**Background**

Contractors, road authorities and fruit growers mow embankments, ditches and orchard rows that are too steep or too low for a person with a machine. They need a remote-controlled tracked mower, worked by someone standing clear of the slope. A specialist maker will sell it through dealers, who also repair it.

**Goals**

- Cut a strip 600 mm wide. Set the cutting height from the handset, between 40 and 180 mm.
- Work on banks of 45 degrees: up, down and across.
- Travel at 3 km/h or more, also uphill.
- Work a full day away from mains power, with refills of no more than five minutes.
- Strike hidden stones without wrecking the blade drive.
- Obey the handset from 100 m.

**Constraints**

- Volume: 600 a year.
- Size: within 1,200 x 1,200 mm on a trailer bed, and no higher than 650 mm at any cutting height, to pass under branches.
- Mass: 200 kg at most.
- The front takes a push of 1,600 N at its middle, as against a tree trunk. Anything there that offers itself as a grip takes 500 N upward.
- Mower standards limit blade tip speed to 96.5 m/s.
- A stop on the machine, a stop on the handset or a lost signal halts travel and cuts the power to the blades. The mower then stands on a 45 degree bank without power.
- It lives outdoors, in rain, dust and wet clippings.
- Dealers have 24 V chargers, which must suit any battery on board. They change blades, tracks and other wearing parts with hand tools.
- The maker cuts, punches, bends, welds, machines and coats steel in its own shop. Its regular suppliers offer castings, forgings, pressings, mouldings in plastic and rubber, gears, springs, electronics and catalogue parts.

## Design

## What a 45 degree bank asks

At the 200 kg limit, gravity pulls 200 × 9.81 × 0.707 = 1,390 N down the bank. Rolling resistance, taken as 15 % of the load on the ground, adds 210 N. At 3 km/h, 1,600 N is 1.3 kW at the tracks. Parking needs 1,390 N with no power.

The other loads are 1,600 N on the front, 500 N on a grip, and the blades' own spin.

## Where deck, engine and drive go

| Choice | Taken | Rejected, and why |
|---|---|---|
| Deck | Between the tracks | Ahead of them: a 750 mm deck and 1,010 mm of track exceed 1,200 mm |
| Blade drive | Vertical-shaft engine on the deck, blades on its crankshaft | Engine on the frame: its belt must follow 140 mm of deck travel |
| Travel | Electric motors, fed by an alternator and a battery | Hydrostatic: a turn at 200 N m per sprocket and half speed is 2 kW, or 3 kW at the pump, from a 4.5 kW engine |
| Energy | Petrol | Battery alone: about 2.7 kW for six hours is 16 kWh, about 100 kg of lithium batteries, and no five-minute refill |

The width follows. A 600 mm circle, 12 mm of room and 3 mm walls make a deck 630 mm wide beside the blades. The track frames stand 698 mm apart, which leaves 34 mm a side, and about 10 mm at the legs that carry them. With 150 mm tracks the mower is 1,020 mm wide.

The price is that engine and alternator rise with the deck, and the centre of mass with them.

## Sprocket torque and what carries it

Ten teeth at 60 mm pitch give a radius of 95.5 mm. Each sprocket needs 1,600 × 0.0955 / 2 = 76 N m. A 1,000 W motor at 3,000 r/min with a 32:1 gearbox gives 86 N m rated and 200 N m peak. Speed is 3,000 / 32 × 0.6 m = 56 m/min, or 3.4 km/h. The 6 N m brake holds 192 N m through the gearbox; parking needs 66.

At peak torque the track pulls 2.1 kN, 32 mm outside the shaft's shoulder. That makes 44 MPa of bending and 65 MPa of torsion in the 25 mm shaft. Together that is 121 MPa, and its 42CrMo4, quenched and tempered, yields at 650 or more. Fatigue at the keyway, with the track's tension added, is still to be worked out. An 8 mm motor plate doubles the 4 mm side plate behind the flange.

Three road wheels a side carry the track on pairs of 6004 bearings. Their double rims straddle the guide horns, and their inner faces are steeper than the horns, so that they don't climb them. The idler runs between the horns. Two M10 jack bolts set it 12 mm forward for wear and 55 mm back to fit the track.

## Lifting 52 kg of deck

Four bell cranks carry the deck as a parallelogram, so it stays level. Deck, engine and alternator weigh about 52 kg, or 510 N. The long arm is 230 mm. At the top of the travel the actuators act on 77 mm, so each needs 510 × 228 / 77 / 2 = 750 N. They are rated at 1,500 N, and their self-locking screws hold the height. A 62 mm stroke covers cuts of 30 to 200 mm in 8 seconds.

Tie rods pull the rear cranks along. Slots in the rear hangers let them level the deck, so the front hangers take all fore-and-aft force.

A 22 x 3 mm tube joins the front levers and will be used as a grip. At 500 N in the middle of 560 mm it sees 70 N m and 93 MPa.

## Blades that give way

Two blades swing on shoulder bolts at 200 mm radius, so a stone folds them back. At 2,900 r/min a 0.2 kg blade with its centre of mass at 247 mm pulls about 4.6 kN. The carrier is therefore 6 mm wear steel, centred on the hub by a pilot. A 4 mm plate doubles the deck top under the engine, inside a frame of four tube ribs. The lowest mode is estimated at 62 Hz, against the engine's 48, and is still to be tested.

## Materials and processes at 600 a year

| Pieces | Material | Process |
|---|---|---|
| Rails, cross members, legs, ribs, cross tube | S235 tube | Sawn; rails, cross members and ribs drilled |
| Bumper | S235 tube, 4 mm wall | Bent, drilled |
| Track frames, deck top and walls, toe guard | S235, 3 to 5 mm | Laser cut, folded |
| Levers, lugs, hangers, idler arms, the rear box's ends, doubling plates | S235, 4 to 8 mm | Laser cut |
| The rest of the rear box, alternator housing, belt guard, shelf, clamps | DC01, 1.5 and 2 mm | Laser cut or punched, folded |
| Road wheels, idlers, sprockets | Ductile iron | Sand cast, turned |
| Axles, spacers, blade hub | C45 | Turned |
| Blades, carrier | Wear steel, 450 HB | Laser cut; blades bent and ground |
| Flaps, skirt, gaskets | EPDM | Die cut |

Laser cutting and folding need no tools of their own, and welding jigs set the pin holes in line. The 3,600 road wheels a year justify a pattern. Casting asks for a ring core at the waist, and for treads and bearing seats that a lathe can reach.

Engine, gearmotors, actuators, alternator, tracks, belt, batteries, controller, bearings and clevises are bought.

## Power, stop circuit and leads

Two 12 V, 20 Ah blocks in series lie in the rear box and feed the drive through a 175 A fuse, a main switch and a contactor. The 1,500 W alternator runs from a belt under the deck. Button, handset, lost signal or a hung processor drops one relay: the brakes close, the contactor opens and the ignition is earthed. The aerial stands outside the steel box.

The alternator leads cross to the moving deck in an 18 mm conduit. With 340 mm free between its glands it bends on 90 mm or more at every height. Actuator leads arch over the rails.

## Putting it together and getting at it

The frame is welded and the levers pinned to it. The deck is built up on a bench, raised from below and pinned to the levers. Actuators, gearmotors, wheels and tracks follow, then the electrics.

The carrier comes off with four M8 bolts and passes over the hub's end washer. Four M6 bolts free the guard, and the belt is open. The batteries slide out rearward on straps.

## Check against the brief

- **Cut 600 mm, height 40 to 180 mm:** met; 600 mm, 30 to 200 mm.
- **45 degrees:** missed at high cuts, and on wet grass at any cut. The mower is estimated to tip sideways beyond 60 degrees and nose down beyond 50. Climbing, it rears at 53 with the deck down but at 45.5 with it right up, which leaves nothing for a start or a bump. Steep banks are climbed with the deck low. On the way down, a stop shuts the brakes at once and can throw it over its nose where the tracks grip. The tracks need a longer ground run, to be worked out within 1,200 mm with starts, stops and bumps; turning gets harder. Grip on wet grass is to be tested. From a load of 1,390 N, standing takes 1,390 N and climbing up to 1,600 N, more than rubber gives there, so the lugs need steel spikes, whose length and number must come from trials. Nor are mower engines commonly lubricated for 45 degrees: the maker must state what tilt this one stands, and for how long, or another must be found.
- **3 km/h:** met, 3.4 at the motors' rated speed, and uphill, where each needs 76 of its rated 86 N m, as long as the battery has charge.
- **A day's work with five-minute refills:** to be tested. A steep climb draws more than the alternator gives, and the battery fills in; the day's mean draw and the fuel used between refills are to be worked out. At full output the alternator takes about 1.9 kW from the blades, of the 4.3 that the engine gives at 2,900 r/min.
- **Stones; 100 m radio; rain and dust:** to be tested.
- **Size:** met. It is 1,076 mm long, 1,020 wide, and 583 high with the deck up, within 1,200, 1,200 and 650.
- **Mass:** met, 168 kg of the 200 allowed.
- **Front push:** met at the bumper: 1,600 N on a span of 618 mm makes about 55 MPa, and S235 yields at 235. The deck swings 40 mm forward on its way down to the lowest cut, and the bumper still stands 11 mm ahead of it there. Set 42 mm farther back, it would let the deck meet a trunk first below a cut of about 90 mm. A leaning trunk or a root can still reach the deck, whose front is to be tested.
- **Grip:** met; the tube sees 93 MPa and the bumper, lifted the same way, about 21, both under 235.
- **Tip speed:** met as each mower leaves the shop. It is 91.2 m/s at 2,900 r/min, the governor's setting without load. The limit comes at 3,070, and governors stray by more than the 20 r/min that a setting of 3,050 would leave. Every mower's speed is measured, and passes up to 3,000 r/min, or 94.3 m/s. How far the governor strays in service must still come from its maker. The slower setting costs 5 % of the engine's power.
- **Stop and parking:** missed. On wet grass the brakes hold but rubber lugs slide, and nothing brakes the blades; the stop circuit is to be tested. With no blade clutch or brake, the blades turn whenever the engine runs and coast after a stop. Their run-down time is to be measured. The engine must be one with a flywheel brake, as on walk-behind mowers, that closes whenever the ignition is earthed. There the operator's hand holds it open through a cable; here a solenoid behind the stop relay must, and its pull and current are to be worked out. Between banks the engine is switched off, and the battery drives the tracks.
- **24 V charging:** met in voltage, by two 12 V blocks in series and a socket on the box. Socket and fuse take 10 A; whether the dealers' chargers keep to that and suit sealed lead batteries is to be asked.
- **Hand tools:** met, though the jack bolts' lock nuts need a 16 mm crowfoot. Wheel bearings and lever bushes need a press, so wheels and idlers are sold with bearings and axle in them, and levers with their bushes. These are dearer spares, but a wheel then changes with one M12 bolt once the track is off, and a lever with its pins.

## Next

The model that follows has no flywheel brake, longer ground run or spikes yet; 1 to 4 hold up its release.

1. Find an engine with a flywheel brake and lubrication for 45 degrees, size the solenoid that holds it open, and time the blades.
2. Size the ground run.
3. Get the governor's spread from its maker.
4. Try the spikes on wet grass.
5. Price the spares.

design.py (build123d, millimetres) builds the pieces and their assembly, and ends with product, the parts list, where each made piece names the folder of its shop programs. Its other words: bodies: what moves as one, the first standing still; joins: how the copies of a body hold; joints: a tree, each at 0 in the pose drawn; stops: copies that meet at the end of a range; loops: pins that close a linkage; couples: gears, screws, belts and cables; cables: drawn only; order: each copy with the way it comes from, and how far; show: about six seconds of the product at work; yearly: how many are made in a year; spec: the ratings, loads, sizes and flows of such a product; drives: what moves each axis; tools: tool points with their payload. Part 1 of 4:

FILE: design.py
"""Remote-control tracked mower, 600 mm cut. The bumper is at -x; the machine's left side is -y."""
import math

from build123d import *


SIDES = (-1, 1)  # left, right
LOW = (Align.CENTER, Align.CENTER, Align.MIN)
HIGH = (Align.CENTER, Align.CENTER, Align.MAX)
SHEET, BOX_T = 2, 1.5
EDGE_BREAK = 0.3  # large sheets are brushed to this where a hand meets their cut edges
CLEAR = {3: 3.4, 5: 5.5, 6: 6.6, 8: 9, 10: 11, 12: 13.5}  # clearance holes, ISO 273
CLINCH_HOLE, STUD_HOLE, STANDOFF_HOLE = 6.4, 5, 4.2  # for M5 clinch nuts and studs, and M3 clinch standoffs
PLUG_WALL, PLUG_RIB = 1.5, 0.3  # a plug's ribs stand this far into the tube's wall, and bend back

# Frame
TUBE_W, TUBE_H, TUBE_R = 30, 40, 4
TUBE_WALL = 2
RAIL_Y, RAIL_TOP = 309, 315
RAIL_IN, RAIL_OUT, RAIL_Z = RAIL_Y - TUBE_W / 2, RAIL_Y + TUBE_W / 2, RAIL_TOP - TUBE_H / 2
BUMPER_X, BUMPER_STRAIGHT, BUMPER_R, BUMPER_SWEEP, BUMPER_TIP = -530, 322, 120, 40, 32  # ahead of the deck at every cutting height
BUMPER_HOLE, BUMPER_WALL, BUMPER_EDGE = 9, 4, 6
CROSS_X = (250, 400)
RAIL_FRONT, RAIL_REAR = BUMPER_X + TUBE_H / 2, CROSS_X[1] + TUBE_W / 2
VENT_D = 6  # vents the closed tubes
LEG_X, LEG_W, LEG_D, LEG_WALL, LEG_R, LEG_TOP, LEG_FOOT = (-230, 226), 50, 25, 2.5, 5, 308, 112

# Tracks, 150 x 60 x 36
TRACK_Y, TRACK_W, TRACK_PITCH, TRACK_LINKS = 435, 150, 60, 36
CARCASS, CORD, LUG_H, LUG_DRAFT, STRIP_W = 14, 5, 17, 8, 26  # CORD: depth of the steel cords under the inner face
LUG = [(2, 22), (2, 40), (18, 50), (15, 61), (3, 58), (-5, 61.5), (-21, 60), (-14, 41), (-14, 21), (-21, 2), (-5, 0.5), (3, 4), (15, 1), (18, 12)]
HORN_Y, HORN_L, HORN_W, HORN_H, HORN_TIP_W, SEAM_W = 15.5, 26, 13, 22, 9, 1.5
POCKET_L, POCKET_W, POCKET_D = 34, 16, 11
WHEEL_R, WHEEL_PITCH, WHEEL_MID = 64, 278, 20
WHEEL_X, WHEEL_Z = [WHEEL_MID + k * WHEEL_PITCH for k in (-1, 0, 1)], WHEEL_R + CARCASS + LUG_H
RIM_IN, RIM_OUT, RIM_T, WEB_T, WAIST_IN, RECESS_D = 24, 53, 5, 6, 22, 46
IDLER_X, IDLER_Z, IDLER_W = -392, 186, 14
SPROCKET_X, SPROCKET_Z, TEETH, TOOTH_H, SPROCKET_W = 404, 197, 10, 10, 13
SPROCKET_R = TEETH * TRACK_PITCH / math.tau - CORD
SPROCKET_HUB_D, SPROCKET_HUB_L = 46, 64
BEARING_ID, BEARING_OD, BEARING_W, BEARING_SPLIT = 20, 42, 12, 27  # 6004-2RS
HUB_D, HUB_L, HUB_BORE, HUB_GRIP, SEAT_D = 56, 48, 37, 12, BEARING_OD - 0.02  # seats N7
AXLE_D, JOURNAL_D, AXLE_BORE, AXLE_EDGE, AXLE_BOLT = 25, BEARING_ID - 0.01, 13, 1, 12  # journal g6
SPACER_BORE, SPACER_EDGE = 20.2, 0.2
NIP, FORK_PLAY = 0.5, 1  # an axle is NIP shorter than what it carries, and that is FORK_PLAY shorter than its fork
FRAME_T, FRAME_TOP, FRAME_LOBE, FRAME_HEM, FRAME_NOSE = 4, 168, 36, 80, 16
FRAME_IN, FRAME_OUT = RAIL_OUT + LEG_D, TRACK_Y + 61
WHEEL_INSET, WHEEL_OUTSET = TRACK_Y - FRAME_IN - FRAME_T, FRAME_OUT - FRAME_T - TRACK_Y
ARM_T, FORK_HALF, ARM_NOSE, ARM_TAIL, ARM_TOP = 6, 46, 16, -90, 208
TRACK_TAKE_UP, TRACK_SLACK = 12, 55  # the idler's travel forward and back
JACK_X, JACK_Y, JACK_T, JACK_L, SLOT_PLAY = WHEEL_X[0] + 6, 33, 8, 160, 0.3  # the jack bolts stand clear of the idler's hub
WELD_NUT_AF, WELD_NUT_H, WELD_NUT_HOLE = 17, 8, 12.5  # DIN 929 M10

# Gearmotors
SHAFT_D, BORE_EDGE, KEY_W, KEY_H, KEY_SEAT, KEY_TOP = 25, 0.8, 8, 7, 8.5, 15.8  # DIN 6885 on a 25 mm shaft
CRANK_KEY_L, SPROCKET_KEY_L = 32, 56
MOTOR_D, SPIGOT_D, MOTOR_L, BRAKE_D, BRAKE_L = 100, 104, 170, 84, 40
FLANGE_D, FLANGE_T, MOTOR_PCD, GEARBOX_D, GEARBOX_L = 144, 14, 126, 108, 58
MOTOR_PLUG_D, MOTOR_PLUG_L, MOTOR_PLUG_THREAD, MOTOR_PLUG_SEAT = 28, 38, 12, 38

# Rear box
PLATE_T, PLATE_LOBE, PLATE_FOOT = 4, 82, 150
MOTOR_PLATE_T, MOTOR_PLATE_W, WELD_LAND = 8, 150, 6
PLATE_OUT, MOTOR_SEAT = RAIL_OUT + PLATE_T, RAIL_OUT + PLATE_T + MOTOR_PLATE_T
BOX_FRONT, BOX_BACK, BOX_TOP, BOX_RIDGE, BOX_SLOPE, BOX_PROUD = 253, 443, 505, 326, 39, 2
BOX_LIP, BOX_HEM, COVER_TUCK, COVER_FOOT, FINGER_LIP = 24, 289, 7, 275, 15
COVER_HALF, SEAL_T, SEAL_GRIP = RAIL_OUT - 4, 5.5, 6  # the foam edge seals are squeezed by 27 %
BOX_EAVE = BOX_TOP - (BOX_BACK - BOX_RIDGE) * math.tan(math.radians(BOX_SLOPE))
FLOOR_Z, WALL_IN = RAIL_TOP + BOX_T, BOX_FRONT + BOX_T
COVER_SCREW_Y, COVER_SCREW_DOWN, COVER_SCREW_Z = (-285, -95, 95, 285), 15, 300
PANEL_X, PANEL_Z, PANEL_W, PANEL_PITCH, WINDOW_W = 340, 374, 104, 86, 66
GASKET_T, GASKET_ROOM = 1.5, 1.25  # free and squeezed
PANEL_IN, PANEL_OUT = PLATE_OUT + GASKET_ROOM, PLATE_OUT + GASKET_ROOM + SHEET
SOCKET_X, SOCKET_Z, SOCKET_D, SOCKET_PITCH = 329, 459, 24, 42
SWITCH_L, SWITCH_W, SWITCH_DEPTH, SWITCH_STUDS, SWITCH_STUD_L = 56, 40, 36, 28, 16
SHELF_SCREW, CLIP_SCREW, RECEIVER_SCREW = (0, 437), (0, 494), (280, 437)  # y, z on the front wall
CLIP_REACH = 14
LEAD_Y, LEAD_Z, LEAD_GLAND, POWER_GLAND = 304, 398, 20, 25  # glands M20 and M25 x 1.5
CONDUIT_D, CONDUIT_X, CONDUIT_Z, RIGHT_LEAD_X, RIGHT_LEAD_Z = 18, 349, 388, 329, 358
ELBOW_NECK, ELBOW_R, ELBOW_SOCKET = 4, 20, 26
MOTOR_GLAND_X, MOTOR_GLAND_Y = 285, 224
AIR_X, AIR_L, AIR_W, AIR_PITCH, AIR_SLOTS = 431, 32, 6, 38, 9
LOUVRE_L, LOUVRE_W, LOUVRE_H, LOUVRE_Z = 80, 12, 6, (358, 375, 392)
STOP_DOWN, STOP_D, AERIAL_Y, AERIAL_D, BREATHER_DOWN, BREATHER_Y = 104, 22, 160, 6, 50, 140  # places down the slope
BATTERY_L, BATTERY_W, BATTERY_H = 181, 77, 167  # they lie on their sides and slide out to the rear
LINER_W, LINER_L, LINER_T, LINER_ROOM = 10, 50, 5, 3.7  # foam over and beside them
STRAP_W, STRAP_T, STRAP_UP, STRAP_LOOP = 20, 1, 35, 14  # a pull strap round each
BATTERY_X, BATTERY_Y, BATTERY_END = WALL_IN + STRAP_T, BATTERY_L / 2 + STRAP_T, WALL_IN + STRAP_T + BATTERY_H
SHELF_HALF, SHELF_Z = 2 * BATTERY_Y + LINER_ROOM, FLOOR_Z + BATTERY_W + LINER_ROOM + SHEET
SHELF_FRONT, SHELF_REAR, SHELF_END, SHELF_FOOT_X, SHELF_FOOT_Y = 262, 370, 412, 353, 199
CLAMP_X, CLAMP_W, CLAMP_DROP, CLAMP_SLOT = 400, 60, 35, 6
PAD_W, PAD_L, PAD_T, PAD_ROOM, PAD_UP = 25, 50, 3, 2, 61
CONTROLLER_X, CONTROLLER_L, CONTROLLER_PITCH, TERMINAL_Z = 320, 160, 176, 28
BRANCH_X, CONTACTOR_X, FUSE_X, POWER_Y, POWER_PITCH = 324, 376, 425, 252, 72
CONTACTOR_D, CONTACTOR_H, CONTACTOR_STUDS, CONTACTOR_STUD_L, EYE_T = 52, 58, 26, 16, 1
BRANCH_STUDS, BRANCH_PITCH = 30, 17
BOARD_X, BOARD_Y, BOARD_L, BOARD_W, BOARD_T, BOARD_EDGE, STANDOFF_L = 394, -262, 84, 116, 1.6, 5, 10
BOARD_HOLES = [(i * (BOARD_L / 2 - BOARD_EDGE), j * (BOARD_W / 2 - BOARD_EDGE)) for i in SIDES for j in SIDES]
BOARD_FRONT_PLUGS = {"left lift": -41, "right lift": -27, "engine": -10, "receiver": 18}  # y on the board
BOARD_SIDE_PLUGS = {"enable": -24, "supply": -6, "stop": 10, "contactor": 23}  # x on the board
BOARD_PLUG_INSET = 6
FLOOR_UNITS = [(BRANCH_X, POWER_Y), (CONTACTOR_X, POWER_Y), (FUSE_X, POWER_Y), (BRANCH_X, -POWER_Y)]  # fuse block, contactor, main fuse, earth bar
FLOOR_SCREWS = [*((SHELF_FOOT_X, s * SHELF_FOOT_Y) for s in SIDES), *((x, y + s * POWER_PITCH / 2) for x, y in FLOOR_UNITS for s in SIDES)]
SHELF_STUDS = [(x, s * y) for x, y in ((CONTROLLER_X, CONTROLLER_PITCH / 2), (CLAMP_X, BATTERY_Y)) for s in SIDES]

# Deck lift; places on a lever are x, z from its pivot
PIVOT_X, PIVOT_Z, PIVOT_D, PIVOT_HOLE = (-388, -83), RAIL_Z, 16, 16.25
LEVER_Y, LEVER_T, LEVER_HUB, LEVER_EYE = 280, 8, 24, 16
CRANK, HANDLE = (8, 82), (-49, 116)
ARM = (228, -34)
BOSS_D, BOSS_L, BOSS_BORE, BOSS_EDGE, BOSS_OUT = 32, 34, 20, 0.5, RAIL_IN - 4
HANGER_PIN_D, HANGER_BUSH_D, LINK_PIN_D, PIN_PLAY = 12, 14, 10, 0.3
CROSS_TUBE_D, CROSS_TUBE_WALL, CROSS_TUBE_L, WELD_PLAY = 22, 3, 656, 0.3
OUTER_LUG_Y, OUTER_LUG_T, OUTER_LUG_EYE = 320, 6, 11
CLEVIS_W, CLEVIS_SLOT, CLEVIS_L, CLEVIS_NOSE, CLEVIS_THROAT = 20, 10, 60, 12, 40  # DIN 71752 G 10 x 40
TIE_D, TIE_ENGAGED, TIE_THREAD = 10, 16, 30
TIE_L = PIVOT_X[1] - PIVOT_X[0] - 2 * (CLEVIS_L - TIE_ENGAGED)
ANCHOR_X, ANCHOR_Z, ANCHOR_T, ANCHOR_GAP, ANCHOR_EYE = -165, 341, 4, 14, 12
ACTUATOR_REACH = math.dist((ANCHOR_X, ANCHOR_Z), (PIVOT_X[0] + CRANK[0], PIVOT_Z + CRANK[1]))
ACTUATOR_TILT = math.degrees(math.asin((PIVOT_Z + CRANK[1] - ANCHOR_Z) / ACTUATOR_REACH))
ROD_D, ROD_L, GEAR_CASE, BARREL_END, COLLAR_L, CAN_D, CAN_L, CAN_UP = 20, 120, (34, 62), 165, 15, 43, 70, 40

# Deck, drawn at a cutting height of 130
CUT_HEIGHT, CUT_RANGE, CUT_WIDTH = 130, (30, 200), 600
DECK_T, DECK_TOP, DECK_FRONT, DECK_REAR, DECK_HALF, WALL_H = 3, 196, -492, 254, 290, 78
DECK_UNDER = DECK_TOP - DECK_T
CRANK_X, ENGINE_RPM = -130, 2900  # without load
SWELL_HALF, SWELL_FLAT, SWELL_END = CUT_WIDTH / 2 + 12 + DECK_T, 40, 150  # room for the blade
LIP_L, LIP_BOLT, LIP_BOLTS, LIP_PITCH, LIP_RAKE = 32, 18, 12, 48, 12
FLAP_T, FLAP_H, FLAP_TOP, FLAP_CORNER = 4, 80, 10, 24
SKIRT_H, SKIRT_BOLTS, SKIRT_PITCH, SKIRT_STRIP_W, SKIRT_SLIT_W, SKIRT_SLIT_L = 66, 6, 104, 20, 4, 42
TOE_T, TOE_TOP, TOE_FOOT, TOE_EAR, TOE_BOLT_BACK = 5, 10, 74, 30, 20  # the toe guard, from the front edge down the lip
TOE_PLAY = 0.3  # between each of its ears and the deck's wall, for coats and welding
RIB_X, RIB_Y = (-302, 205), 135  # tubes laid flat under the deck
ENGINE_PLATE_T, ENGINE_PLATE_X, ENGINE_PLATE_HALF = 4, (-276, 179), 109
HANGER_T, HANGER_FOOT, HANGER_SLOT, HANGER_OUT = 6, 70, 8, LEVER_Y - LEVER_T / 2 - 3
HANGER_X, HANGER_Z = [x + ARM[0] for x in PIVOT_X], PIVOT_Z + ARM[1]
ENGINE_PCD, ENGINE_PILOT = 203, 70  # the vertical-shaft engine's three-bolt foot
ENGINE_BOLTS = [(ENGINE_PCD / 2 * math.cos(math.radians(a)), ENGINE_PCD / 2 * math.sin(math.radians(a))) for a in (60, 180, 300)]
ALTERNATOR_X, ALTERNATOR_D, ALTERNATOR_H, ALTERNATOR_EAR_Y, ALTERNATOR_EAR_T = 101, 112, 140, 96, 12
BELT_SLACK, BELT_TAKE_UP = 24, 24  # the alternator's travel forward and back
DRAW_Y, DRAW_UP, DRAW_LUG_L, DRAW_L = 72, 16, 20, 110  # its two draw bolts
BELT_Z, BELT_W, BELT_H, BELT_ANGLE, GROOVE_D = 177, 9.7, 8, 36, 11  # XPZ section
PULLEY_D, ALTERNATOR_PULLEY_D, PULLEY_W = 110, 79, 16  # datum diameters 106 and 75
BLADE_T, BLADE_W, BLADE_EDGE_W, BLADE_EDGE_L, BLADE_BEVEL = 4, 44, 14, 70, 30
BLADE_PIVOT_R, BLADE_REACH = 200, 98  # the leading corner runs on the cutting circle
WING_X, WING_Y, WING_W, WING_ANGLE = (34, 90), 14, 28, 30  # the wing's knee lies where it balances the cutting edge
WING_R, WING_RELIEF = 3 * BLADE_T, 4  # bent across the plate's rolling direction, with a round relief at its root
BLADE_SWING = (-155.6, 101)  # forward and back, until the wing meets the carrier
SHOULDER_D, SHOULDER_L, SHOULDER_HEAD_D, SHOULDER_HEAD_H, SHOULDER_THREAD_L = 16, 4.5, 30, 4, 20
CARRIER_T, CARRIER_END_R, CARRIER_Z, CARRIER_PCD = 6, 24, CUT_HEIGHT + SHOULDER_L, 57
BLADE_HUB_D, BLADE_HUB_Z, BLADE_HUB_L, BLADE_HUB_TAP, BLADE_HUB_DRILL = 76, 135, 50, 18, 23
PILOT_D, PILOT_L = 38, CARRIER_Z + CARRIER_T - BLADE_HUB_Z
GUARD_X, GUARD_HALF, GUARD_H, GUARD_FLANGE, GUARD_BOLT_X, GUARD_BOLT_Y = (-188, 168), 58, 28, 78, (-50, 155), 70
GUARD_TOP = DECK_UNDER - ENGINE_PLATE_T
HOUSING_FRONT, HOUSING_REAR, HOUSING_HALF, HOUSING_TOP, HOUSING_TAB = 40, 187, 126, 424, (32, 26)
LID_FRONT, LID_REAR, LID_HEM, LID_NOTCH = 26, 190, 14, (170, 14)
LID_SCREWS = [(x, s * y) for x, y in ((56, HOUSING_HALF - 16), (HOUSING_REAR - 16, 72)) for s in SIDES]
THROTTLE_X, THROTTLE_Z, THROTTLE_PITCH = 92, 385, 70
HARNESS_X = 158

# Engine outside, from the crankshaft at the deck's top face
SHROUD_PLAN = [(-238, 72), (-60, 124), (152, 124)]  # x, half width
SHROUD_RINGS = [(9, 175, 0), (0, 245, 5.6), (3, 251, 5.6), (10, 255, 5.6), (11, 257.5, 4.8), (16, 261, 4.2), (26, 264, 3.4)]  # inset, height at the crankshaft, rake
CROWN = [(-215, 236), (-168, 279, 110), (-100, 298, 260), (100, 297, 200), (146, 290, 8), (146, 236)]  # the spine, seen from the side
FLANK_X, FLANK_Y, FLANK_Z, FLANK_R = 45, 111, 258, 367  # each flank is a 45 degree cone, widest at this place
COMB_PANEL = [(-197, 254), (-165, 277, 100), (-99, 295, 240), (38, 295, 10), (62, 269.5)]  # the inlets, seen from the side
COMB_R, COMB_PITCH, COMB_ROWS, COMB_COLUMNS, COMB_START, BADGE_D = 5, 11, 8, 24, 86, 92
SPINE_PAD_X, SPINE_PAD_RAKE = -178, 38
FILLER, FILLER_Z, CAP_D, RECOIL = (113, -100), 240, 54, (113, 100, 240)
BLOCK_TOP = SHROUD_RINGS[0][1]


# Shapes that several pieces share

def turned(radius, degrees, centre=(0, 0)):
    return centre[0] + radius * math.cos(math.radians(degrees)), centre[1] + radius * math.sin(math.radians(degrees))


def tangents(circles):
    """Outward directions of the straight runs of a band round circles (x, y, r), listed anticlockwise."""
    pairs = zip(circles, [*circles[1:], circles[0]])
    return [math.degrees(math.atan2(b[1] - a[1], b[0] - a[0]) - math.acos((a[2] - b[2]) / math.dist(a[:2], b[:2]))) for a, b in pairs]


def wrapped(circles, grow=0):
    """The face inside a band that lies round circles."""
    ways = tangents(circles)
    with BuildSketch() as sketch:
        with BuildLine():
            for k, (x, y, r) in enumerate(circles):
                after = circles[(k + 1) % len(circles)]
                CenterArc((x, y), r + grow, ways[k - 1], (ways[k] - ways[k - 1]) % 360)
                Line(turned(r + grow, ways[k], (x, y)), turned(after[2] + grow, ways[k], after))
        make_face()
    return sketch.sketch


def rounded_polygon(corners):
    """A face through corners (x, y) or (x, y, radius)."""
    with BuildSketch() as sketch:
        with BuildLine():
            Polyline(*[c[:2] for c in corners], close=True)
        make_face()
        for x, y, radius in (c for c in corners if len(c) == 3):
            fillet(sketch.vertices().sort_by_distance((x, y))[0], radius)
    return sketch.sketch


def folded(points, t, r=None):
    """Section of sheet t thick that lies to the left of a line through points; the inside radius of each bend is r, or t."""
    r = r or t
    ways = [(Vector(b) - Vector(a)).normalized() for a, b in zip(points, points[1:])]
    near, far = [], []
    for point, a, b in zip(points, [ways[0], *ways], [*ways, ways[-1]]):
        across = Vector(point) + Vector(-a.Y - b.Y, a.X + b.X) * (t / (1 + a.dot(b)))
        turn = a.cross(b).Z
        radii = [(), ()] if abs(turn) < 1e-9 else [(r + t,), (r,)] if turn > 0 else [(r,), (r + t,)]
        near.append((*point, *radii[0]))
        far.append((across.X, across.Y, *radii[1]))
    return rounded_polygon(near + far[::-1])


def break_outline(sheet, t, edge):
    """Breaks the outline of a sheet t thick on both its faces. Holes stay square, as clinch nuts need them; an edge of 0 leaves it as cut."""
    if edge:
        cuts = [face for face in sheet.faces() if any(abs(line.length - t) < 0.001 for line in face.edges())]
        cut_edges = {line for face in cuts for line in face.edges()}
        chamfer([line for face in sheet.faces() if face not in cuts for line in face.outer_wire().edges() if line in cut_edges], edge)


def tube_section(w, h, wall, r):
    with BuildSketch() as sketch:
        RectangleRounded(w, h, r)
        RectangleRounded(w - 2 * wall, h - 2 * wall, r - wall, mode=Mode.SUBTRACT)
    return sketch.sketch


def spun(profile):
    """A half section (r, z) or (r, z, radius), ready to revolve about Z."""
    return Plane.XZ * rounded_polygon(profile)


def both_ends(half):
    return [*half, *((p[0], -p[1], *p[2:]) for p in half[::-1])]


def on(point, way):
    """A place whose z axis points along way."""
    return Plane(point, x_dir=(0, 1, 0) if abs(way[0]) > 1e-9 else (1, 0, 0), z_dir=way).location


def outward(side, x, y, z):
    return on((x, side * y, z), (0, side, 0))


def inward(side, x, y, z):
    return on((x, side * y, z), (0, -side, 0))


def upright(side, x, y, z, t):
    """Stands a flat plate t thick along the machine, between y and y + t from the middle."""
    return on((x, -y if side < 0 else y + t, z), (0, -1, 0))


UP, DOWN, REAR, FORE = (0, 0, 1), (0, 0, -1), (1, 0, 0), (-1, 0, 0)
SLOPE_WAY = (math.sin(math.radians(BOX_SLOPE)), 0, math.cos(math.radians(BOX_SLOPE)))
LIP_Y = [(k - (LIP_BOLTS - 1) / 2) * LIP_PITCH for k in range(LIP_BOLTS)]
SKIRT_Y = [(k - (SKIRT_BOLTS - 1) / 2) * SKIRT_PITCH for k in range(SKIRT_BOLTS)]
GUARD_BOLTS = [(x, s * GUARD_BOLT_Y) for x in GUARD_BOLT_X for s in SIDES]
LIP_WAY = (-math.cos(math.radians(LIP_RAKE)), 0, -math.sin(math.radians(LIP_RAKE)))
LIP_EDGE = on((DECK_FRONT, 0, DECK_TOP), LIP_WAY)  # x runs across, y down the front lip
LIP_PLACES = [LIP_EDGE * Pos(y, LIP_BOLT) for y in LIP_Y]
SKIRT_PLACES = [on((DECK_REAR, y, DECK_TOP - LIP_BOLT), REAR) for y in SKIRT_Y]
DRAW_PLACES = [on((HOUSING_REAR, s * DRAW_Y, DECK_TOP + DRAW_UP), REAR) for s in SIDES]
RIDGE = on((BOX_RIDGE, 0, BOX_TOP), SLOPE_WAY)  # x runs across, y up the slope
SLOPE_PLACES = [RIDGE * Pos(y, -COVER_SCREW_DOWN) for y in COVER_SCREW_Y]
STOP_PLACE, AERIAL_PLACE = (RIDGE * Pos(y, -STOP_DOWN, -BOX_T) for y in (0, AERIAL_Y))
BREATHER_PLACES = [RIDGE * Pos(s * BREATHER_Y, -BREATHER_DOWN, -BOX_T) for s in SIDES]
LOUVRE_PLACES = [on((BOX_BACK + BOX_T, s * BATTERY_Y, z), REAR) for s in SIDES for z in LOUVRE_Z]
HEM_PLACES = [on((BOX_BACK, y, COVER_SCREW_Z), REAR) for y in COVER_SCREW_Y]
FLOOR_PLACES = [Pos(x, y, FLOOR_Z) for x, y in FLOOR_SCREWS]
STUD_PLACES = [Pos(x, y, SHELF_Z) for x, y in SHELF_STUDS]
WALL_PLACES = [on((BOX_FRONT, y, z), FORE) for y, z in (SHELF_SCREW, CLIP_SCREW, RECEIVER_SCREW)]


# Frame

def make_rail():
    with BuildPart() as rail:
        extrude(Plane.YZ * tube_section(TUBE_W, TUBE_H, TUBE_WALL, TUBE_R), RAIL_REAR - RAIL_FRONT, dir=REAR)
        with Locations(*[on((x - RAIL_FRONT, 0, 0), (0, 1, 0)) for x in PIVOT_X]):
            Hole(PIVOT_HOLE / 2)
    return rail.part


def make_cross_member():
    with BuildPart() as member:
        extrude(Plane.XZ * tube_section(TUBE_W, TUBE_H, TUBE_WALL, TUBE_R), RAIL_IN, both=True)
        Cylinder(VENT_D / 2, TUBE_H, align=HIGH, mode=Mode.SUBTRACT)
    return member.part


def bumper_end(side):
    """The bumper's mouth on that side, z pointing out of it."""
    bend_end = turned(BUMPER_R, 180 - BUMPER_SWEEP, (BUMPER_R, BUMPER_STRAIGHT))
    (x, y), (u, v) = turned(BUMPER_TIP, 90 - BUMPER_SWEEP, bend_end), turned(1, 90 - BUMPER_SWEEP)
    return Plane((x, side * y, 0), x_dir=UP, z_dir=(u, side * v, 0)).location


def make_bumper():
    with BuildPart() as bumper:
        with BuildLine() as path:
            Line((0, -BUMPER_STRAIGHT), (0, BUMPER_STRAIGHT))
            for s in SIDES:
                bend = CenterArc((BUMPER_R, s * BUMPER_STRAIGHT), BUMPER_R, 180, -s * BUMPER_SWEEP)
                Line(bend @ 1, bumper_end(s).position)
        sweep(bumper_end(-1) * tube_section(TUBE_W, TUBE_H, BUMPER_WALL, BUMPER_EDGE), path.wire())
        with Locations(*[(0, s * RAIL_Y, 0) for s in SIDES]):
            Hole(BUMPER_HOLE / 2)
    return bumper.part


def ribbed_plug(outline, wall):
    """Hollow, with three ribs, for a tube of this outline and wall; its cap stands on z = 0."""
    bore, core, hollow = (offset(outline, -inset, mode=Mode.PRIVATE) for inset in (wall - PLUG_RIB, wall + 0.8, wall + 1.8))
    with BuildPart() as plug:
        extrude(outline, PLUG_WALL, dir=UP)
        extrude(core, 12, dir=DOWN)
        for z in (-3, -6.5, -10):
            extrude(Pos(0, 0, z) * bore, 0.8, dir=DOWN)
        extrude(hollow, 12, dir=DOWN, mode=Mode.SUBTRACT)
    return plug.part


def make_tube_plug():
    return ribbed_plug(RectangleRounded(TUBE_W, TUBE_H, TUBE_R), TUBE_WALL)


def make_bumper_plug():
    return ribbed_plug(RectangleRounded(TUBE_W, TUBE_H, BUMPER_EDGE), BUMPER_WALL)


def make_leg():
    """Its top is mitred so that clippings slide off; +y is the outer side."""
    with BuildPart() as leg:
        extrude(tube_section(LEG_W, LEG_D, LEG_WALL, LEG_R), LEG_TOP - LEG_FOOT)
        split(bisect_by=Plane((0, -LEG_D / 2, LEG_TOP - LEG_FOOT), z_dir=(0, 1, 1)), keep=Keep.BOTTOM)
    return leg.part


def make_leg_cap():
    with BuildPart() as cap:
        with BuildSketch():
            RectangleRounded(LEG_W - 2, LEG_D * math.sqrt(2) - 3, LEG_R)
        extrude(amount=SHEET)
    return cap.part


def make_track_frame(edge=EDGE_BREAK):
    """An inverted channel over the road wheels; the origin is on the middle axle, at the inner flange."""
    width, top, hem = FRAME_OUT - FRAME_IN, FRAME_TOP - WHEEL_Z, FRAME_HEM - WHEEL_Z
    with BuildPart() as frame:
        extrude(Plane.YZ * folded([(width, -2 * FRAME_LOBE), (width, top), (0, top), (0, -2 * FRAME_LOBE)], FRAME_T), WHEEL_PITCH + 2 * FRAME_LOBE, both=True)
        with BuildSketch(Plane.XZ) as side:
            Polygon(*[(s * x, z) for s in SIDES for x, z in [(WHEEL_PITCH, hem), (WHEEL_PITCH + FRAME_NOSE, 20), (WHEEL_PITCH + FRAME_NOSE, FRAME_LOBE),
                                                             (WHEEL_PITCH, top - FRAME_NOSE), (WHEEL_PITCH, top + 1)][::s]], align=None)
            with GridLocations(WHEEL_PITCH, 0, 3, 1):
                Circle(FRAME_LOBE)
            fillet(side.vertices().filter_by(lambda v: abs(v.Y - hem) < 0.01), 50)
            with GridLocations(WHEEL_PITCH, 0, 3, 1):
                Circle(CLEAR[AXLE_BOLT] / 2, mode=Mode.SUBTRACT)
        extrude(amount=width + 1, both=True, mode=Mode.INTERSECT)
        break_outline(frame, FRAME_T, edge)
    return frame.part


def make_idler_arm():
    """The origin is on the idler's axis; the slot lets the axle back to fit the track, and forward as it wears."""
    foot, top, tail, nose = FRAME_TOP - IDLER_Z, ARM_TOP - IDLER_Z, ARM_TAIL - IDLER_X, -ARM_NOSE - TRACK_TAKE_UP
    with BuildPart() as arm:
        with BuildSketch():
            add(rounded_polygon([(nose, foot, 18), (tail, foot), (tail, foot + 10, 4), (tail - 90, top, 20), (nose, top, 18)]))
            SlotCenterPoint(((TRACK_SLACK - TRACK_TAKE_UP) / 2, 0), (TRACK_SLACK, 0), CLEAR[AXLE_BOLT], mode=Mode.SUBTRACT)
            with Locations((JACK_X + JACK_T / 2 - IDLER_X, foot)):  # it is halved over the tension plate
                Rectangle(JACK_T + SLOT_PLAY, ARM_TOP - FRAME_TOP, mode=Mode.SUBTRACT)
        extrude(amount=ARM_T)
    return arm.part


def make_tension_plate():
    """Stands across the channel's front edge and leads the fork's load into its flanges; +x is outward from the track's middle"""
    foot, top, inner, outer, ear = FRAME_TOP - IDLER_Z, ARM_TOP - IDLER_Z, FRAME_T - WHEEL_INSET, WHEEL_OUTSET + 2, FORK_HALF + ARM_T + JACK_T
    with BuildPart() as plate:
        with BuildSketch():
            add(rounded_polygon([(inner, foot), (outer, foot), (outer, top, 3), (-ear, top, 3), (inner, foot + 10, 3)]))
            with Locations(*[(s * (FORK_HALF + ARM_T / 2), top) for s in SIDES]):
                Rectangle(ARM_T + SLOT_PLAY, top - foot, mode=Mode.SUBTRACT)
            with Locations(*[(s * JACK_Y, 0) for s in SIDES]):
                Circle(WELD_NUT_HOLE / 2, mode=Mode.SUBTRACT)
        extrude(amount=JACK_T / 2, both=True)
    return plate.part


MOTOR_BOLTS = [turned(MOTOR_PCD / 2, a) for a in (45, 135, 225, 315)]
MOTOR_PLATE_CORNER = (BOX_BACK + BOX_T + BOX_PROUD - SPROCKET_X - 2 * WELD_LAND, RAIL_TOP - SPROCKET_Z - WELD_LAND)
PANEL_SCREWS = [(PANEL_X + i * PANEL_PITCH / 2, PANEL_Z + j * PANEL_PITCH / 2) for i in SIDES for j in SIDES]
SOCKET_SCREWS = [(SOCKET_X + s * SOCKET_PITCH / 2, SOCKET_Z) for s in SIDES]


def make_side_plate(edge=EDGE_BREAK):
    """End wall of the rear box, carried down round a gearmotor; the origin is on the sprocket's axis."""
    front, back, top = BOX_FRONT - BOX_PROUD, BOX_BACK + BOX_T + BOX_PROUD, BOX_TOP + BOX_PROUD
    with BuildPart() as plate:
        with BuildSketch():
            with Locations((-SPROCKET_X, -SPROCKET_Z)):
                add(rounded_polygon([(front, PLATE_FOOT, 6), (SPROCKET_X - 15, SPROCKET_Z - PLATE_LOBE + 2), (back, SPROCKET_Z), (back, BOX_EAVE + 2, 6),
                                     (BOX_RIDGE + 4, top, 6), (front, top, 3)]))
            add(wrapped([(0, 0, PLATE_LOBE), (*MOTOR_PLATE_CORNER, 2 * WELD_LAND)]))
            Circle((SPIGOT_D + 1) / 2, mode=Mode.SUBTRACT)
            with Locations(*MOTOR_BOLTS):
                Circle(CLEAR[8] / 2, mode=Mode.SUBTRACT)
            with Locations((-SPROCKET_X, -SPROCKET_Z)):
                with Locations((PANEL_X, PANEL_Z)):
                    RectangleRounded(WINDOW_W, WINDOW_W, 10, mode=Mode.SUBTRACT)
                with Locations((SOCKET_X, SOCKET_Z)):
                    Circle(SOCKET_D / 2, mode=Mode.SUBTRACT)
                with Locations(*SOCKET_SCREWS):
                    Circle(CLEAR[5] / 2, mode=Mode.SUBTRACT)
                with Locations(*PANEL_SCREWS):
                    Circle(5 / 2, mode=Mode.SUBTRACT)  # M5
        extrude(amount=PLATE_T)
        break_outline(plate, PLATE_T, edge)
    return plate.part


def make_motor_plate():
    """Doubles the side plate against the track's pull, and centres the gearmotor"""
    x, z = MOTOR_PLATE_CORNER
    with BuildPart() as plate:
        with BuildSketch():
            add(wrapped([(0, 0, PLATE_LOBE - WELD_LAND), (x, z, WELD_LAND), (x - MOTOR_PLATE_W, z, WELD_LAND)]))
            Circle((SPIGOT_D + 0.4) / 2, mode=Mode.SUBTRACT)
            with Locations(*MOTOR_BOLTS):
                Circle(CLEAR[8] / 2, mode=Mode.SUBTRACT)
        extrude(amount=MOTOR_PLATE_T)
    return plate.part


def make_actuator_lug():
    foot = RAIL_TOP - ANCHOR_Z
    with BuildPart() as lug:
        with BuildSketch():
            add(wrapped([(0, 0, ANCHOR_EYE), (-10, foot + 2, 2), (32, foot + 2, 2)]))
            Circle((LINK_PIN_D + PIN_PLAY) / 2, mode=Mode.SUBTRACT)
        extrude(amount=ANCHOR_T)
    return lug.part


# Rear box; its sheets share an origin at the middle of the front wall's foot

BOX_ORIGIN = Location((BOX_FRONT, 0, RAIL_TOP))
IN_BOX = BOX_ORIGIN.inverse()


def box_section(points):
    return IN_BOX * Plane.XZ.location * folded(points, BOX_T)


def make_box_front(edge=EDGE_BREAK):
    with BuildPart() as front:
        extrude(box_section([turned(BOX_LIP, -BOX_SLOPE, (BOX_RIDGE, BOX_TOP)), (BOX_RIDGE, BOX_TOP), (BOX_FRONT, BOX_TOP), (BOX_FRONT, RAIL_TOP)]),
                RAIL_OUT, both=True)
        with Locations(*[IN_BOX * place for place in SLOPE_PLACES]):
            Hole(CLEAR[6] / 2, 2 * BOX_T)
        for d, spots in ((CLEAR[5], [SHELF_SCREW, CLIP_SCREW, RECEIVER_SCREW]), (LEAD_GLAND + 0.5, [(-LEAD_Y, LEAD_Z)])):
            with Locations(*[IN_BOX * on((BOX_FRONT, y, z), FORE) for y, z in spots]):
                Hole(d / 2, 2 * BOX_T)
        break_outline(front, BOX_T, edge)
    return front.part


def make_box_floor():
    with BuildPart() as floor:
        extrude(box_section([(BOX_BACK, BOX_HEM), (BOX_BACK, FLOOR_Z), (WALL_IN, FLOOR_Z)]), RAIL_OUT, both=True)
        with Locations(*[IN_BOX * place for place in HEM_PLACES]):
            Hole(CLINCH_HOLE / 2, 2 * BOX_T)
        for d, spots in ((CLINCH_HOLE, FLOOR_SCREWS), (STANDOFF_HOLE, [(BOARD_X + x, BOARD_Y + y) for x, y in BOARD_HOLES]),
                         (POWER_GLAND + 0.5, [(MOTOR_GLAND_X, s * MOTOR_GLAND_Y) for s in SIDES])):
            with Locations(*[IN_BOX * Pos(x, y, FLOOR_Z) for x, y in spots]):
                Hole(d / 2, 2 * BOX_T)
        with BuildSketch():  # air inlets and drains behind the batteries, sheltered between the rear cross member and the hem
            with Locations((AIR_X - BOX_FRONT, 0)):
                with GridLocations(0, AIR_PITCH, 1, AIR_SLOTS):
                    SlotOverall(AIR_L, AIR_W, rotation=90)
        extrude(amount=BOX_T, mode=Mode.SUBTRACT)
    return floor.part


def cover_line(start, foot, out=0):
    """The cover's inner face, from start down the slope to foot on the back; out moves it outward."""
    sunk = 2 * BOX_T - out
    top = turned(sunk, -90 - BOX_SLOPE, turned(start, -BOX_SLOPE, (BOX_RIDGE, BOX_TOP)))
    return [top, (BOX_BACK + out, top[1] - (BOX_BACK + out - top[0]) * math.tan(math.radians(BOX_SLOPE))), (BOX_BACK + out, foot)]


def folded_cover():
    """The slope and the back; it tucks under the top's lip, so that rain runs off, and ends in a lip for the fingers."""
    with BuildPart() as cover:
        extrude(box_section([*cover_line(COVER_TUCK, COVER_FOOT), (BOX_BACK + BOX_T + FINGER_LIP, COVER_FOOT)]), COVER_HALF, both=True)
        for d, places in ((CLINCH_HOLE, [*SLOPE_PLACES, AERIAL_PLACE]), (CLEAR[6], HEM_PLACES), (STOP_D + 0.4, [STOP_PLACE]), (POWER_GLAND + 0.5, BREATHER_PLACES)):
            with Locations(*[IN_BOX * place for place in places]):
                Hole(d / 2, 3 * BOX_T)
    return cover.part


def make_box_cover():
    """Its louvres open downward and let the warm air out"""
    x, y = LOUVRE_L / 2, LOUVRE_W / 2
    with BuildPart() as hood:
        extrude(Plane.YZ * rounded_polygon([(-y, 0), (y, 0), (-y, LOUVRE_H)]), x, both=True)
        for s in SIDES:
            split(bisect_by=Plane((s * x, -y, 0), z_dir=(-s, 0, -1)))
    with BuildPart() as cover:
        add(folded_cover())
        break_outline(cover, BOX_T, EDGE_BREAK)
        add([IN_BOX * place * hood.part for place in LOUVRE_PLACES])
        add([IN_BOX * place * Pos(0, 0, -BOX_T) * hood.part for place in LOUVRE_PLACES], mode=Mode.SUBTRACT)
        lips = [(IN_BOX * place * Pos(0, -y, z)).position for place in LOUVRE_PLACES for z in (0, LOUVRE_H - BOX_T, LOUVRE_H)]
        chamfer([line for line in cover.edges() if any((line.center() - lip).length < 0.001 for lip in lips)], EDGE_BREAK)
    return cover.part


def cover_seal(side):
    """Stuck over the cover's edge, it presses on the side plate"""
    edge = Pos(0, side * (COVER_HALF - SEAL_GRIP), 0)
    with BuildPart() as seal:
        extrude(edge * IN_BOX * Plane.XZ.location * folded(cover_line(BOX_LIP + 0.5, FLOOR_Z + 0.5, -2 * BOX_T), 4 * BOX_T), SEAL_GRIP + SEAL_T, dir=(0, side, 0))
        extrude(edge * box_section(cover_line(0, BOX_HEM)), SEAL_GRIP, dir=(0, side, 0), mode=Mode.SUBTRACT)
    return seal.part


def make_access_panel():
    with BuildPart() as panel:
        with BuildSketch():
            RectangleRounded(PANEL_W, PANEL_W, 6)
            with GridLocations(PANEL_PITCH, PANEL_PITCH, 2, 2):
                Circle(CLEAR[5] / 2, mode=Mode.SUBTRACT)
        extrude(amount=SHEET)
    return panel.part


def make_gland_panel():
    """The right access panel, which carries the conduit and the right actuator's lead; +y is down"""
    with BuildPart() as panel:
        add(make_access_panel())
        for d, x, z in ((POWER_GLAND, CONDUIT_X, CONDUIT_Z), (LEAD_GLAND, RIGHT_LEAD_X, RIGHT_LEAD_Z)):
            with Locations((x - PANEL_X, PANEL_Z - z)):
                Hole((d + 0.5) / 2)
    return panel.part


def square(side, radius):
    return [(i * side / 2, j * side / 2, radius) for i, j in ((-1, -1), (1, -1), (1, 1), (-1, 1))]


GASKET_OUTLINE, GASKET_WINDOW = square(PANEL_W, 6), square(WINDOW_W, 10)


def make_panel_gasket():
    with BuildPart() as gasket:
        with BuildSketch():
            add(rounded_polygon(GASKET_OUTLINE))
            add(rounded_polygon(GASKET_WINDOW), mode=Mode.SUBTRACT)
            with GridLocations(PANEL_PITCH, PANEL_PITCH, 2, 2):
                Circle(CLEAR[5] / 2, mode=Mode.SUBTRACT)
        extrude(amount=GASKET_T)
    return gasket.part


def make_controller_shelf():
    """Bridges both batteries and carries the motor controller; the origin is on the floor, at the front wall"""
    top, foot, leg = SHELF_Z - FLOOR_Z, SHELF_FOOT_Y + 7, SHELF_HALF + SHEET
    hat = [(foot, SHEET), (leg, SHEET), (leg, top), (-leg, top), (-leg, SHEET), (-foot, SHEET)]
    with BuildPart() as shelf:
        extrude(Plane.YZ.offset(SHELF_FRONT - WALL_IN) * folded(hat, SHEET), SHELF_REAR - SHELF_FRONT, dir=REAR)
        extrude(Plane.XZ * folded([(0, SHELF_SCREW[1] - FLOOR_Z + 12), (0, top - SHEET), (20, top - SHEET)], SHEET), 15, both=True)
        with BuildSketch(Plane.XY.offset(top)):
            with Locations(*[(SHELF_REAR - WALL_IN, s * BATTERY_Y) for s in SIDES]):
                RectangleRounded(2 * (SHELF_END - SHELF_REAR), CLAMP_W + 16, 8)
        extrude(amount=-SHEET)
        for d, places in ((CLEAR[6], FLOOR_PLACES[:2]), (STUD_HOLE, STUD_PLACES), (CLINCH_HOLE, WALL_PLACES[:1])):
            with Locations(*[Pos(-WALL_IN, 0, -FLOOR_Z) * place for place in places]):
                Hole(d / 2, 3 * SHEET)
    return shelf.part


def make_battery_clamp():
    """An angle that keeps one battery in; the origin is its stud on the shelf"""
    reach = BATTERY_END + PAD_ROOM - CLAMP_X
    with BuildPart() as clamp:
        extrude(Plane.XZ * folded([(-14, 0), (reach, 0), (reach, -CLAMP_DROP)], SHEET), CLAMP_W / 2, both=True)
        with BuildSketch():
            SlotCenterToCenter(CLAMP_SLOT, CLEAR[5])
        extrude(amount=SHEET, mode=Mode.SUBTRACT)
    return clamp.part


def make_relay_board():
    with BuildPart() as board:
        with BuildSketch():
            Rectangle(BOARD_L, BOARD_W)
            with Locations(*BOARD_HOLES):
                Circle(3.2 / 2, mode=Mode.SUBTRACT)
        extrude(amount=BOARD_T)
    return board.part


# Running gear

def bearing_bore():
    """Half the bore of a hub, from its face inward: lead-in, seat for a 6004, shoulder."""
    face, shoulder = HUB_L / 2, HUB_L / 2 - BEARING_W
    return [(SEAT_D / 2 + 0.6, face), (SEAT_D / 2, face - 0.6), (SEAT_D / 2, shoulder), (HUB_BORE / 2, shoulder)]


def road_wheel_dish():
    """The cast face of one dish, from the rim's lip to the hub."""
    return [(WHEEL_R - RIM_T, RIM_OUT), (WHEEL_R - RIM_T - 1.5, RIM_IN + WEB_T, 6), (HUB_D / 2, WAIST_IN + WEB_T)]


def road_wheel_waist():
    """Steeper than the horns' flanks, so that a rim bears at their root and doesn't climb."""
    return [(HUB_D / 2, WAIST_IN, 5), (WHEEL_R, RIM_IN)]


def road_wheel_recess():
    return [(RECESS_D / 2, WAIST_IN + WEB_T), (RECESS_D / 2, HUB_L / 2), *bearing_bore()]


def make_road_wheel():
    """Two dished rims that straddle the track's guide horns."""
    with BuildPart() as wheel:
        revolve(spun(both_ends([*road_wheel_waist(), (WHEEL_R, RIM_OUT - 1), (WHEEL_R - 1, RIM_OUT), *road_wheel_dish(), *road_wheel_recess()])), Axis.Z)
    return wheel.part


def disc_web(radius, width, hub_d, hub_l):
    """The cast face of a disc wheel, from its rim to the turned end of its hub."""
    return [(radius, width / 2, 1.5), (radius - 9, width / 2, 1.5), (radius - 12, WEB_T / 2 + 1, 3), (hub_d / 2 + 2.5, WEB_T / 2 + 1, 3),
            (hub_d / 2 + 2, hub_l / 2 - HUB_GRIP)]


def hub_end(hub_d, hub_l):
    return [(hub_d / 2, hub_l / 2 - HUB_GRIP), (hub_d / 2, hub_l / 2 - 1), (hub_d / 2 - 1, hub_l / 2)]


def make_idler():
    with BuildPart() as idler:
        revolve(spun(both_ends([*disc_web(WHEEL_R, IDLER_W, HUB_D, HUB_L), *hub_end(HUB_D, HUB_L), *bearing_bore()])), Axis.Z)
    return idler.part


def sprocket_teeth():
    """Teeth and lightening holes, both drafted from the middle plane."""
    with BuildPart() as teeth:
        with BuildSketch():
            add(rounded_polygon([(SPROCKET_R - 5, -14), (SPROCKET_R + TOOTH_H, -6, 4), (SPROCKET_R + TOOTH_H, 6, 4), (SPROCKET_R - 5, 14)]))
        extrude(amount=SPROCKET_W / 2 - 1, both=True, taper=3)
    with BuildPart() as hole:
        revolve(spun([(0, -8), (17, -8), (16, 0), (17, 8), (0, 8)]), Axis.Z)
    return [p * teeth.part for p in PolarLocations(0, TEETH).local_locations], [p * hole.part for p in PolarLocations(54, TEETH // 2, 180 / TEETH).local_locations]


def make_sprocket():
    teeth, holes = sprocket_teeth()
    with BuildPart() as sprocket:
        bore = [(SHAFT_D / 2 + BORE_EDGE, SPROCKET_HUB_L / 2), (SHAFT_D / 2, SPROCKET_HUB_L / 2 - BORE_EDGE)]
        revolve(spun(both_ends([*disc_web(SPROCKET_R, SPROCKET_W, SPROCKET_HUB_D, SPROCKET_HUB_L), *hub_end(SPROCKET_HUB_D, SPROCKET_HUB_L), *bore])), Axis.Z)
        add(teeth)
        add(holes, mode=Mode.SUBTRACT)
        Box(KEY_TOP, KEY_W, SPROCKET_HUB_L, align=(Align.MIN, Align.CENTER, Align.CENTER), mode=Mode.SUBTRACT)
    return sprocket.part


def axle_outline(inset, outset):
    """From the inner end to the outer; z = 0 is the middle of the wheel."""
    r, j, end = AXLE_D / 2, JOURNAL_D / 2, outset - FORK_PLAY - NIP
    return [(r - AXLE_EDGE, -inset), (r, AXLE_EDGE - inset), (r, -HUB_L / 2), (j, -HUB_L / 2), (j, end - AXLE_EDGE), (j - AXLE_EDGE, end)]


def axle(inset, outset):
    """Hollow, for a through-bolt that draws the fork shut on it at 70 N m."""
    outline, b = axle_outline(inset, outset), AXLE_BORE / 2
    end = outline[-1][1]
    with BuildPart() as shaft:
        revolve(spun([*outline, (b + AXLE_EDGE, end), (b, end - AXLE_EDGE), (b, AXLE_EDGE - inset), (b + AXLE_EDGE, -inset)]), Axis.Z)
    return shaft.part


def make_wheel_axle():
    return axle(WHEEL_INSET, WHEEL_OUTSET)

def make_idler_axle():
    return axle(FORK_HALF, FORK_HALF)


def sleeve(outside, bore, length, edge=0):
    with BuildPart() as ring:
        Cylinder(outside / 2, length, align=LOW)
        Hole(bore / 2)
        if edge:
            chamfer(ring.edges().filter_by(GeomType.CIRCLE), edge)
    return ring.part


BEARING_SPACER_L = HUB_L - 2 * BEARING_W  # as long as the shoulders are apart: both bearings are pressed home
WHEEL_SPACER_L, IDLER_SPACER_L = (reach - HUB_L / 2 - FORK_PLAY for reach in (WHEEL_OUTSET, FORK_HALF))


def make_bearing_spacer():
    return sleeve(AXLE_D, SPACER_BORE, BEARING_SPACER_L, SPACER_EDGE)


def make_wheel_spacer():
    return sleeve(AXLE_D, SPACER_BORE, WHEEL_SPACER_L, SPACER_EDGE)


def make_idler_spacer():
    return sleeve(AXLE_D, SPACER_BORE, IDLER_SPACER_L, SPACER_EDGE)


TRACK_WHEELS = [(SPROCKET_X, SPROCKET_Z, SPROCKET_R), (IDLER_X, IDLER_Z, WHEEL_R), (WHEEL_X[0], WHEEL_Z, WHEEL_R), (WHEEL_X[-1], WHEEL_Z, WHEEL_R)]


def track_place(link):
    """Where a link lies on the track's inner face: x along the run, z outward. Link 0 is straight behind the sprocket."""
    ways, runs = tangents(TRACK_WHEELS), []
    for k, (x, y, r) in enumerate(TRACK_WHEELS):
        after = TRACK_WHEELS[(k + 1) % len(TRACK_WHEELS)]
        runs += [math.radians((ways[k] - ways[k - 1]) % 360) * (r + CORD), math.dist(turned(r, ways[k], (x, y)), turned(after[2], ways[k], after))]
    along, k = (link * sum(runs) / TRACK_LINKS + math.radians(-ways[-1] % 360) * (SPROCKET_R + CORD)) % sum(runs), 0
    while along > runs[k]:
        along, k = along - runs[k], k + 1
    x, y, r = TRACK_WHEELS[k // 2]
    way = ways[k // 2] if k % 2 else ways[k // 2 - 1] + math.degrees(along / (r + CORD))
    point = turned(along * (k % 2), way + 90, turned(r, way, (x, y)))
    return Plane((*point, 0), x_dir=(*turned(1, way + 90), 0), z_dir=(*turned(1, way), 0)).location


def make_track():
    """Two staggered rows of forked lugs outside; guide horns and drive pockets inside."""
    with BuildPart() as lug:
        extrude(Plane.XY.offset(CARCASS - 4) * rounded_polygon([(u, v - 31) for u, v in LUG]), LUG_H + 7, dir=UP, taper=LUG_DRAFT)
    with BuildPart() as link:
        for s in SIDES:
            with BuildSketch(Plane((0, s * HORN_Y, 2))):
                Rectangle(HORN_L, HORN_W)
            with BuildSketch(Plane((0, s * HORN_Y, -HORN_H))):
                Rectangle(6, HORN_TIP_W)
            loft()
        with Locations((0, 0, CARCASS - 0.5)):
            Box(24, STRIP_W - 4, 5)
    with BuildPart() as pocket:
        with BuildSketch(Plane.XY.offset(-4)):
            Rectangle(POCKET_L + 4, POCKET_W)
        with BuildSketch(Plane.XY.offset(POCKET_D)):
            Rectangle(POCKET_L - 12, POCKET_W)
        loft()
    with BuildPart() as track:
        with BuildSketch():
            add(wrapped(TRACK_WHEELS, CARCASS))
            add(wrapped(TRACK_WHEELS), mode=Mode.SUBTRACT)
        extrude(amount=TRACK_W / 2, both=True)
        with BuildSketch():  # the mould's seam, down the middle
            add(wrapped(TRACK_WHEELS, CARCASS + 1))
            add(wrapped(TRACK_WHEELS, CARCASS - 1), mode=Mode.SUBTRACT)
        extrude(amount=SEAM_W / 2, both=True, mode=Mode.SUBTRACT)
        add([track_place(k) * pocket.part for k in range(TRACK_LINKS)], mode=Mode.SUBTRACT)
        add([*(track_place(k + 0.5) * solid for k in range(TRACK_LINKS) for solid in link.solids()),
             *(track_place(k + 0.5 + s / 4) * Pos(0, s * (TRACK_W + STRIP_W) / 4, 0) * lug.part for k in range(TRACK_LINKS) for s in SIDES)])
        extrude(wrapped(TRACK_WHEELS, CARCASS + LUG_H), TRACK_W, both=True, mode=Mode.INTERSECT)
    return track.part


SHAFT_SHOULDER = TRACK_Y - SPROCKET_HUB_L / 2 - MOTOR_SEAT
SPROCKET_KEY_Z = SHAFT_SHOULDER + 3
MOTOR_SOCKET = on((-MOTOR_PLUG_SEAT, 0, MOTOR_GLAND_Y - MOTOR_SEAT), FORE)


def make_gearmotor():
    """The origin is the flange's seat; the gearbox stands out toward +z, motor and brake toward -z. Its socket is sunk, so that it passes the plates."""
    with BuildPart() as case:
        revolve(spun([(0, -MOTOR_L - BRAKE_L), (BRAKE_D / 2, -MOTOR_L - BRAKE_L, 5), (BRAKE_D / 2, -MOTOR_L), (MOTOR_D / 2, -MOTOR_L, 4),
                      (MOTOR_D / 2, -MOTOR_L + 18), (MOTOR_D / 2 - 2, -MOTOR_L + 18),
                      (MOTOR_D / 2 - 2, -24), (MOTOR_D / 2, -24), (MOTOR_D / 2, -MOTOR_PLATE_T - 2), (SPIGOT_D / 2, -MOTOR_PLATE_T), (SPIGOT_D / 2, 0), (FLANGE_D / 2, 0),
                      (FLANGE_D / 2, FLANGE_T), (GEARBOX_D / 2, FLANGE_T),
                      (GEARBOX_D / 2, GEARBOX_L, 6), (32, GEARBOX_L), (30, SHAFT_SHOULDER - 4), (15.05, SHAFT_SHOULDER - 4), (15.05, 40), (20.05, 40), (20.05, 19.9),
                      (0, 19.9)]), Axis.Z)
        with Locations(*MOTOR_BOLTS):
            Hole(8 / 2)  # M8
        with Locations(MOTOR_SOCKET):
            Cylinder(MOTOR_PLUG_D / 2 + 4, MOTOR_D / 2, align=LOW, mode=Mode.SUBTRACT)
            Cylinder(MOTOR_PLUG_D / 2, MOTOR_PLUG_THREAD + 1, align=HIGH, mode=Mode.SUBTRACT)
    return case.part


def make_motor_plug():
    """Keyed; its ring screws into the gearmotor's socket"""
    r = MOTOR_PLUG_D / 2
    with BuildPart() as plug:
        revolve(spun([(0, -MOTOR_PLUG_THREAD), (r - 1, -MOTOR_PLUG_THREAD), (r, 1 - MOTOR_PLUG_THREAD), (r, 0), (r + 3, 0), (r + 3, 24, 1), (r - 2, 24),
                      (r - 4, MOTOR_PLUG_L), (0, MOTOR_PLUG_L)]), Axis.Z)
    return plug.part


def end_thread(end):
    """Cuts the M10 thread in the end of a shaft that points along +z."""
    with Locations((0, 0, end)):
        Cylinder(10 / 2, 32, align=HIGH, mode=Mode.SUBTRACT)


def make_gearmotor_shaft():
    with BuildPart() as shaft:
        end = SHAFT_SHOULDER + SPROCKET_HUB_L - 1
        revolve(spun([(0, 20), (20, 20), (20, 39.9), (15, 39.9), (15, SHAFT_SHOULDER), (SHAFT_D / 2 - 0.01, SHAFT_SHOULDER), (SHAFT_D / 2 - 0.01, end - 1),
                      (SHAFT_D / 2 - 1, end), (0, end)]), Axis.Z)
        add(Pos(0, 0, SPROCKET_KEY_Z) * make_sprocket_key(), mode=Mode.SUBTRACT)
        end_thread(end)
    return shaft.part


def make_key():
    with BuildPart() as key:
        with BuildSketch(Plane((KEY_SEAT, 0, 0), x_dir=UP, z_dir=REAR)):
            SlotOverall(CRANK_KEY_L, KEY_W)
        extrude(amount=KEY_H)
    return key.part


def make_sprocket_key():
    """Square-ended, so that it bears over its whole length."""
    with BuildPart() as key:
        with Locations((KEY_SEAT, 0, 0)):
            Box(KEY_H, KEY_W, SPROCKET_KEY_L, align=(Align.MIN, Align.CENTER, Align.MIN))
    return key.part


# Deck lift

def lever(upper, edge=0):
    """A bell crank: the long arm carries the deck, the upper one takes the tie rod."""
    with BuildPart() as crank:
        with BuildSketch() as outline:
            add(wrapped([(0, 0, LEVER_HUB), (*ARM, LEVER_EYE)]))
            add(wrapped([(0, 0, LEVER_HUB), *upper]))
            fillet(outline.vertices().sort_by_distance((LEVER_HUB, LEVER_HUB))[0], 16)
            Circle((BOSS_D + WELD_PLAY) / 2, mode=Mode.SUBTRACT)
            with Locations(ARM):
                Circle(HANGER_BUSH_D / 2, mode=Mode.SUBTRACT)
            with Locations(CRANK):
                Circle(LINK_PIN_D / 2, mode=Mode.SUBTRACT)
            with Locations(*[place[:2] for place in upper[1:]] or [(0, 0)]):
                Circle((CROSS_TUBE_D + WELD_PLAY) / 2, mode=Mode.SUBTRACT)
        extrude(amount=LEVER_T)
        break_outline(crank, LEVER_T, edge)
    return crank.part


def make_front_lever(edge=EDGE_BREAK):
    return lever([(*CRANK, 13), (*HANDLE, LEVER_EYE)], edge)


def make_rear_lever():
    return lever([(*CRANK, 13)])


def make_lever_lug():
    """Hangs from the cross tube and carries the outer end of the actuator's pin."""
    with BuildPart() as lug:
        with BuildSketch():
            add(wrapped([(*CRANK, OUTER_LUG_EYE), (*HANDLE, LEVER_EYE)]))
            with Locations(CRANK):
                Circle(LINK_PIN_D / 2, mode=Mode.SUBTRACT)
            with Locations(HANDLE):
                Circle((CROSS_TUBE_D + WELD_PLAY) / 2, mode=Mode.SUBTRACT)
        extrude(amount=OUTER_LUG_T)
    return lug.part


def make_lever_boss():
    return sleeve(BOSS_D, BOSS_BORE, BOSS_L, BOSS_EDGE)


def make_cross_tube():
    return sleeve(CROSS_TUBE_D, CROSS_TUBE_D - 2 * CROSS_TUBE_WALL, CROSS_TUBE_L)


def make_cross_tube_plug():
    return ribbed_plug(Circle(CROSS_TUBE_D / 2), CROSS_TUBE_WALL)


def make_tie_rod():
    with BuildPart() as rod:
        Cylinder(TIE_D / 2, TIE_L, align=LOW)
        chamfer(rod.edges().filter_by(GeomType.CIRCLE), 1)
    return rod.part


def make_clevis():
    """The pin lies along z, the shank along +x."""
    with BuildPart() as clevis:
        with BuildSketch():
            add(rounded_polygon([(-CLEVIS_NOSE, -CLEVIS_W / 2, 6), (CLEVIS_THROAT + 6, -CLEVIS_W / 2, 3), (CLEVIS_THROAT + 6, CLEVIS_W / 2, 3),
                                 (-CLEVIS_NOSE, CLEVIS_W / 2, 6)]))
        extrude(amount=CLEVIS_W / 2, both=True)
        with Locations(on((CLEVIS_L, 0, 0), REAR)):
            Cylinder(9, CLEVIS_L - CLEVIS_THROAT, align=HIGH)
            Cylinder(TIE_D / 2, CLEVIS_L - CLEVIS_THROAT, align=HIGH, mode=Mode.SUBTRACT)
        Box(2 * CLEVIS_THROAT, 2 * CLEVIS_W, CLEVIS_SLOT, mode=Mode.SUBTRACT)
        Hole(LINK_PIN_D / 2)
    return clevis.part
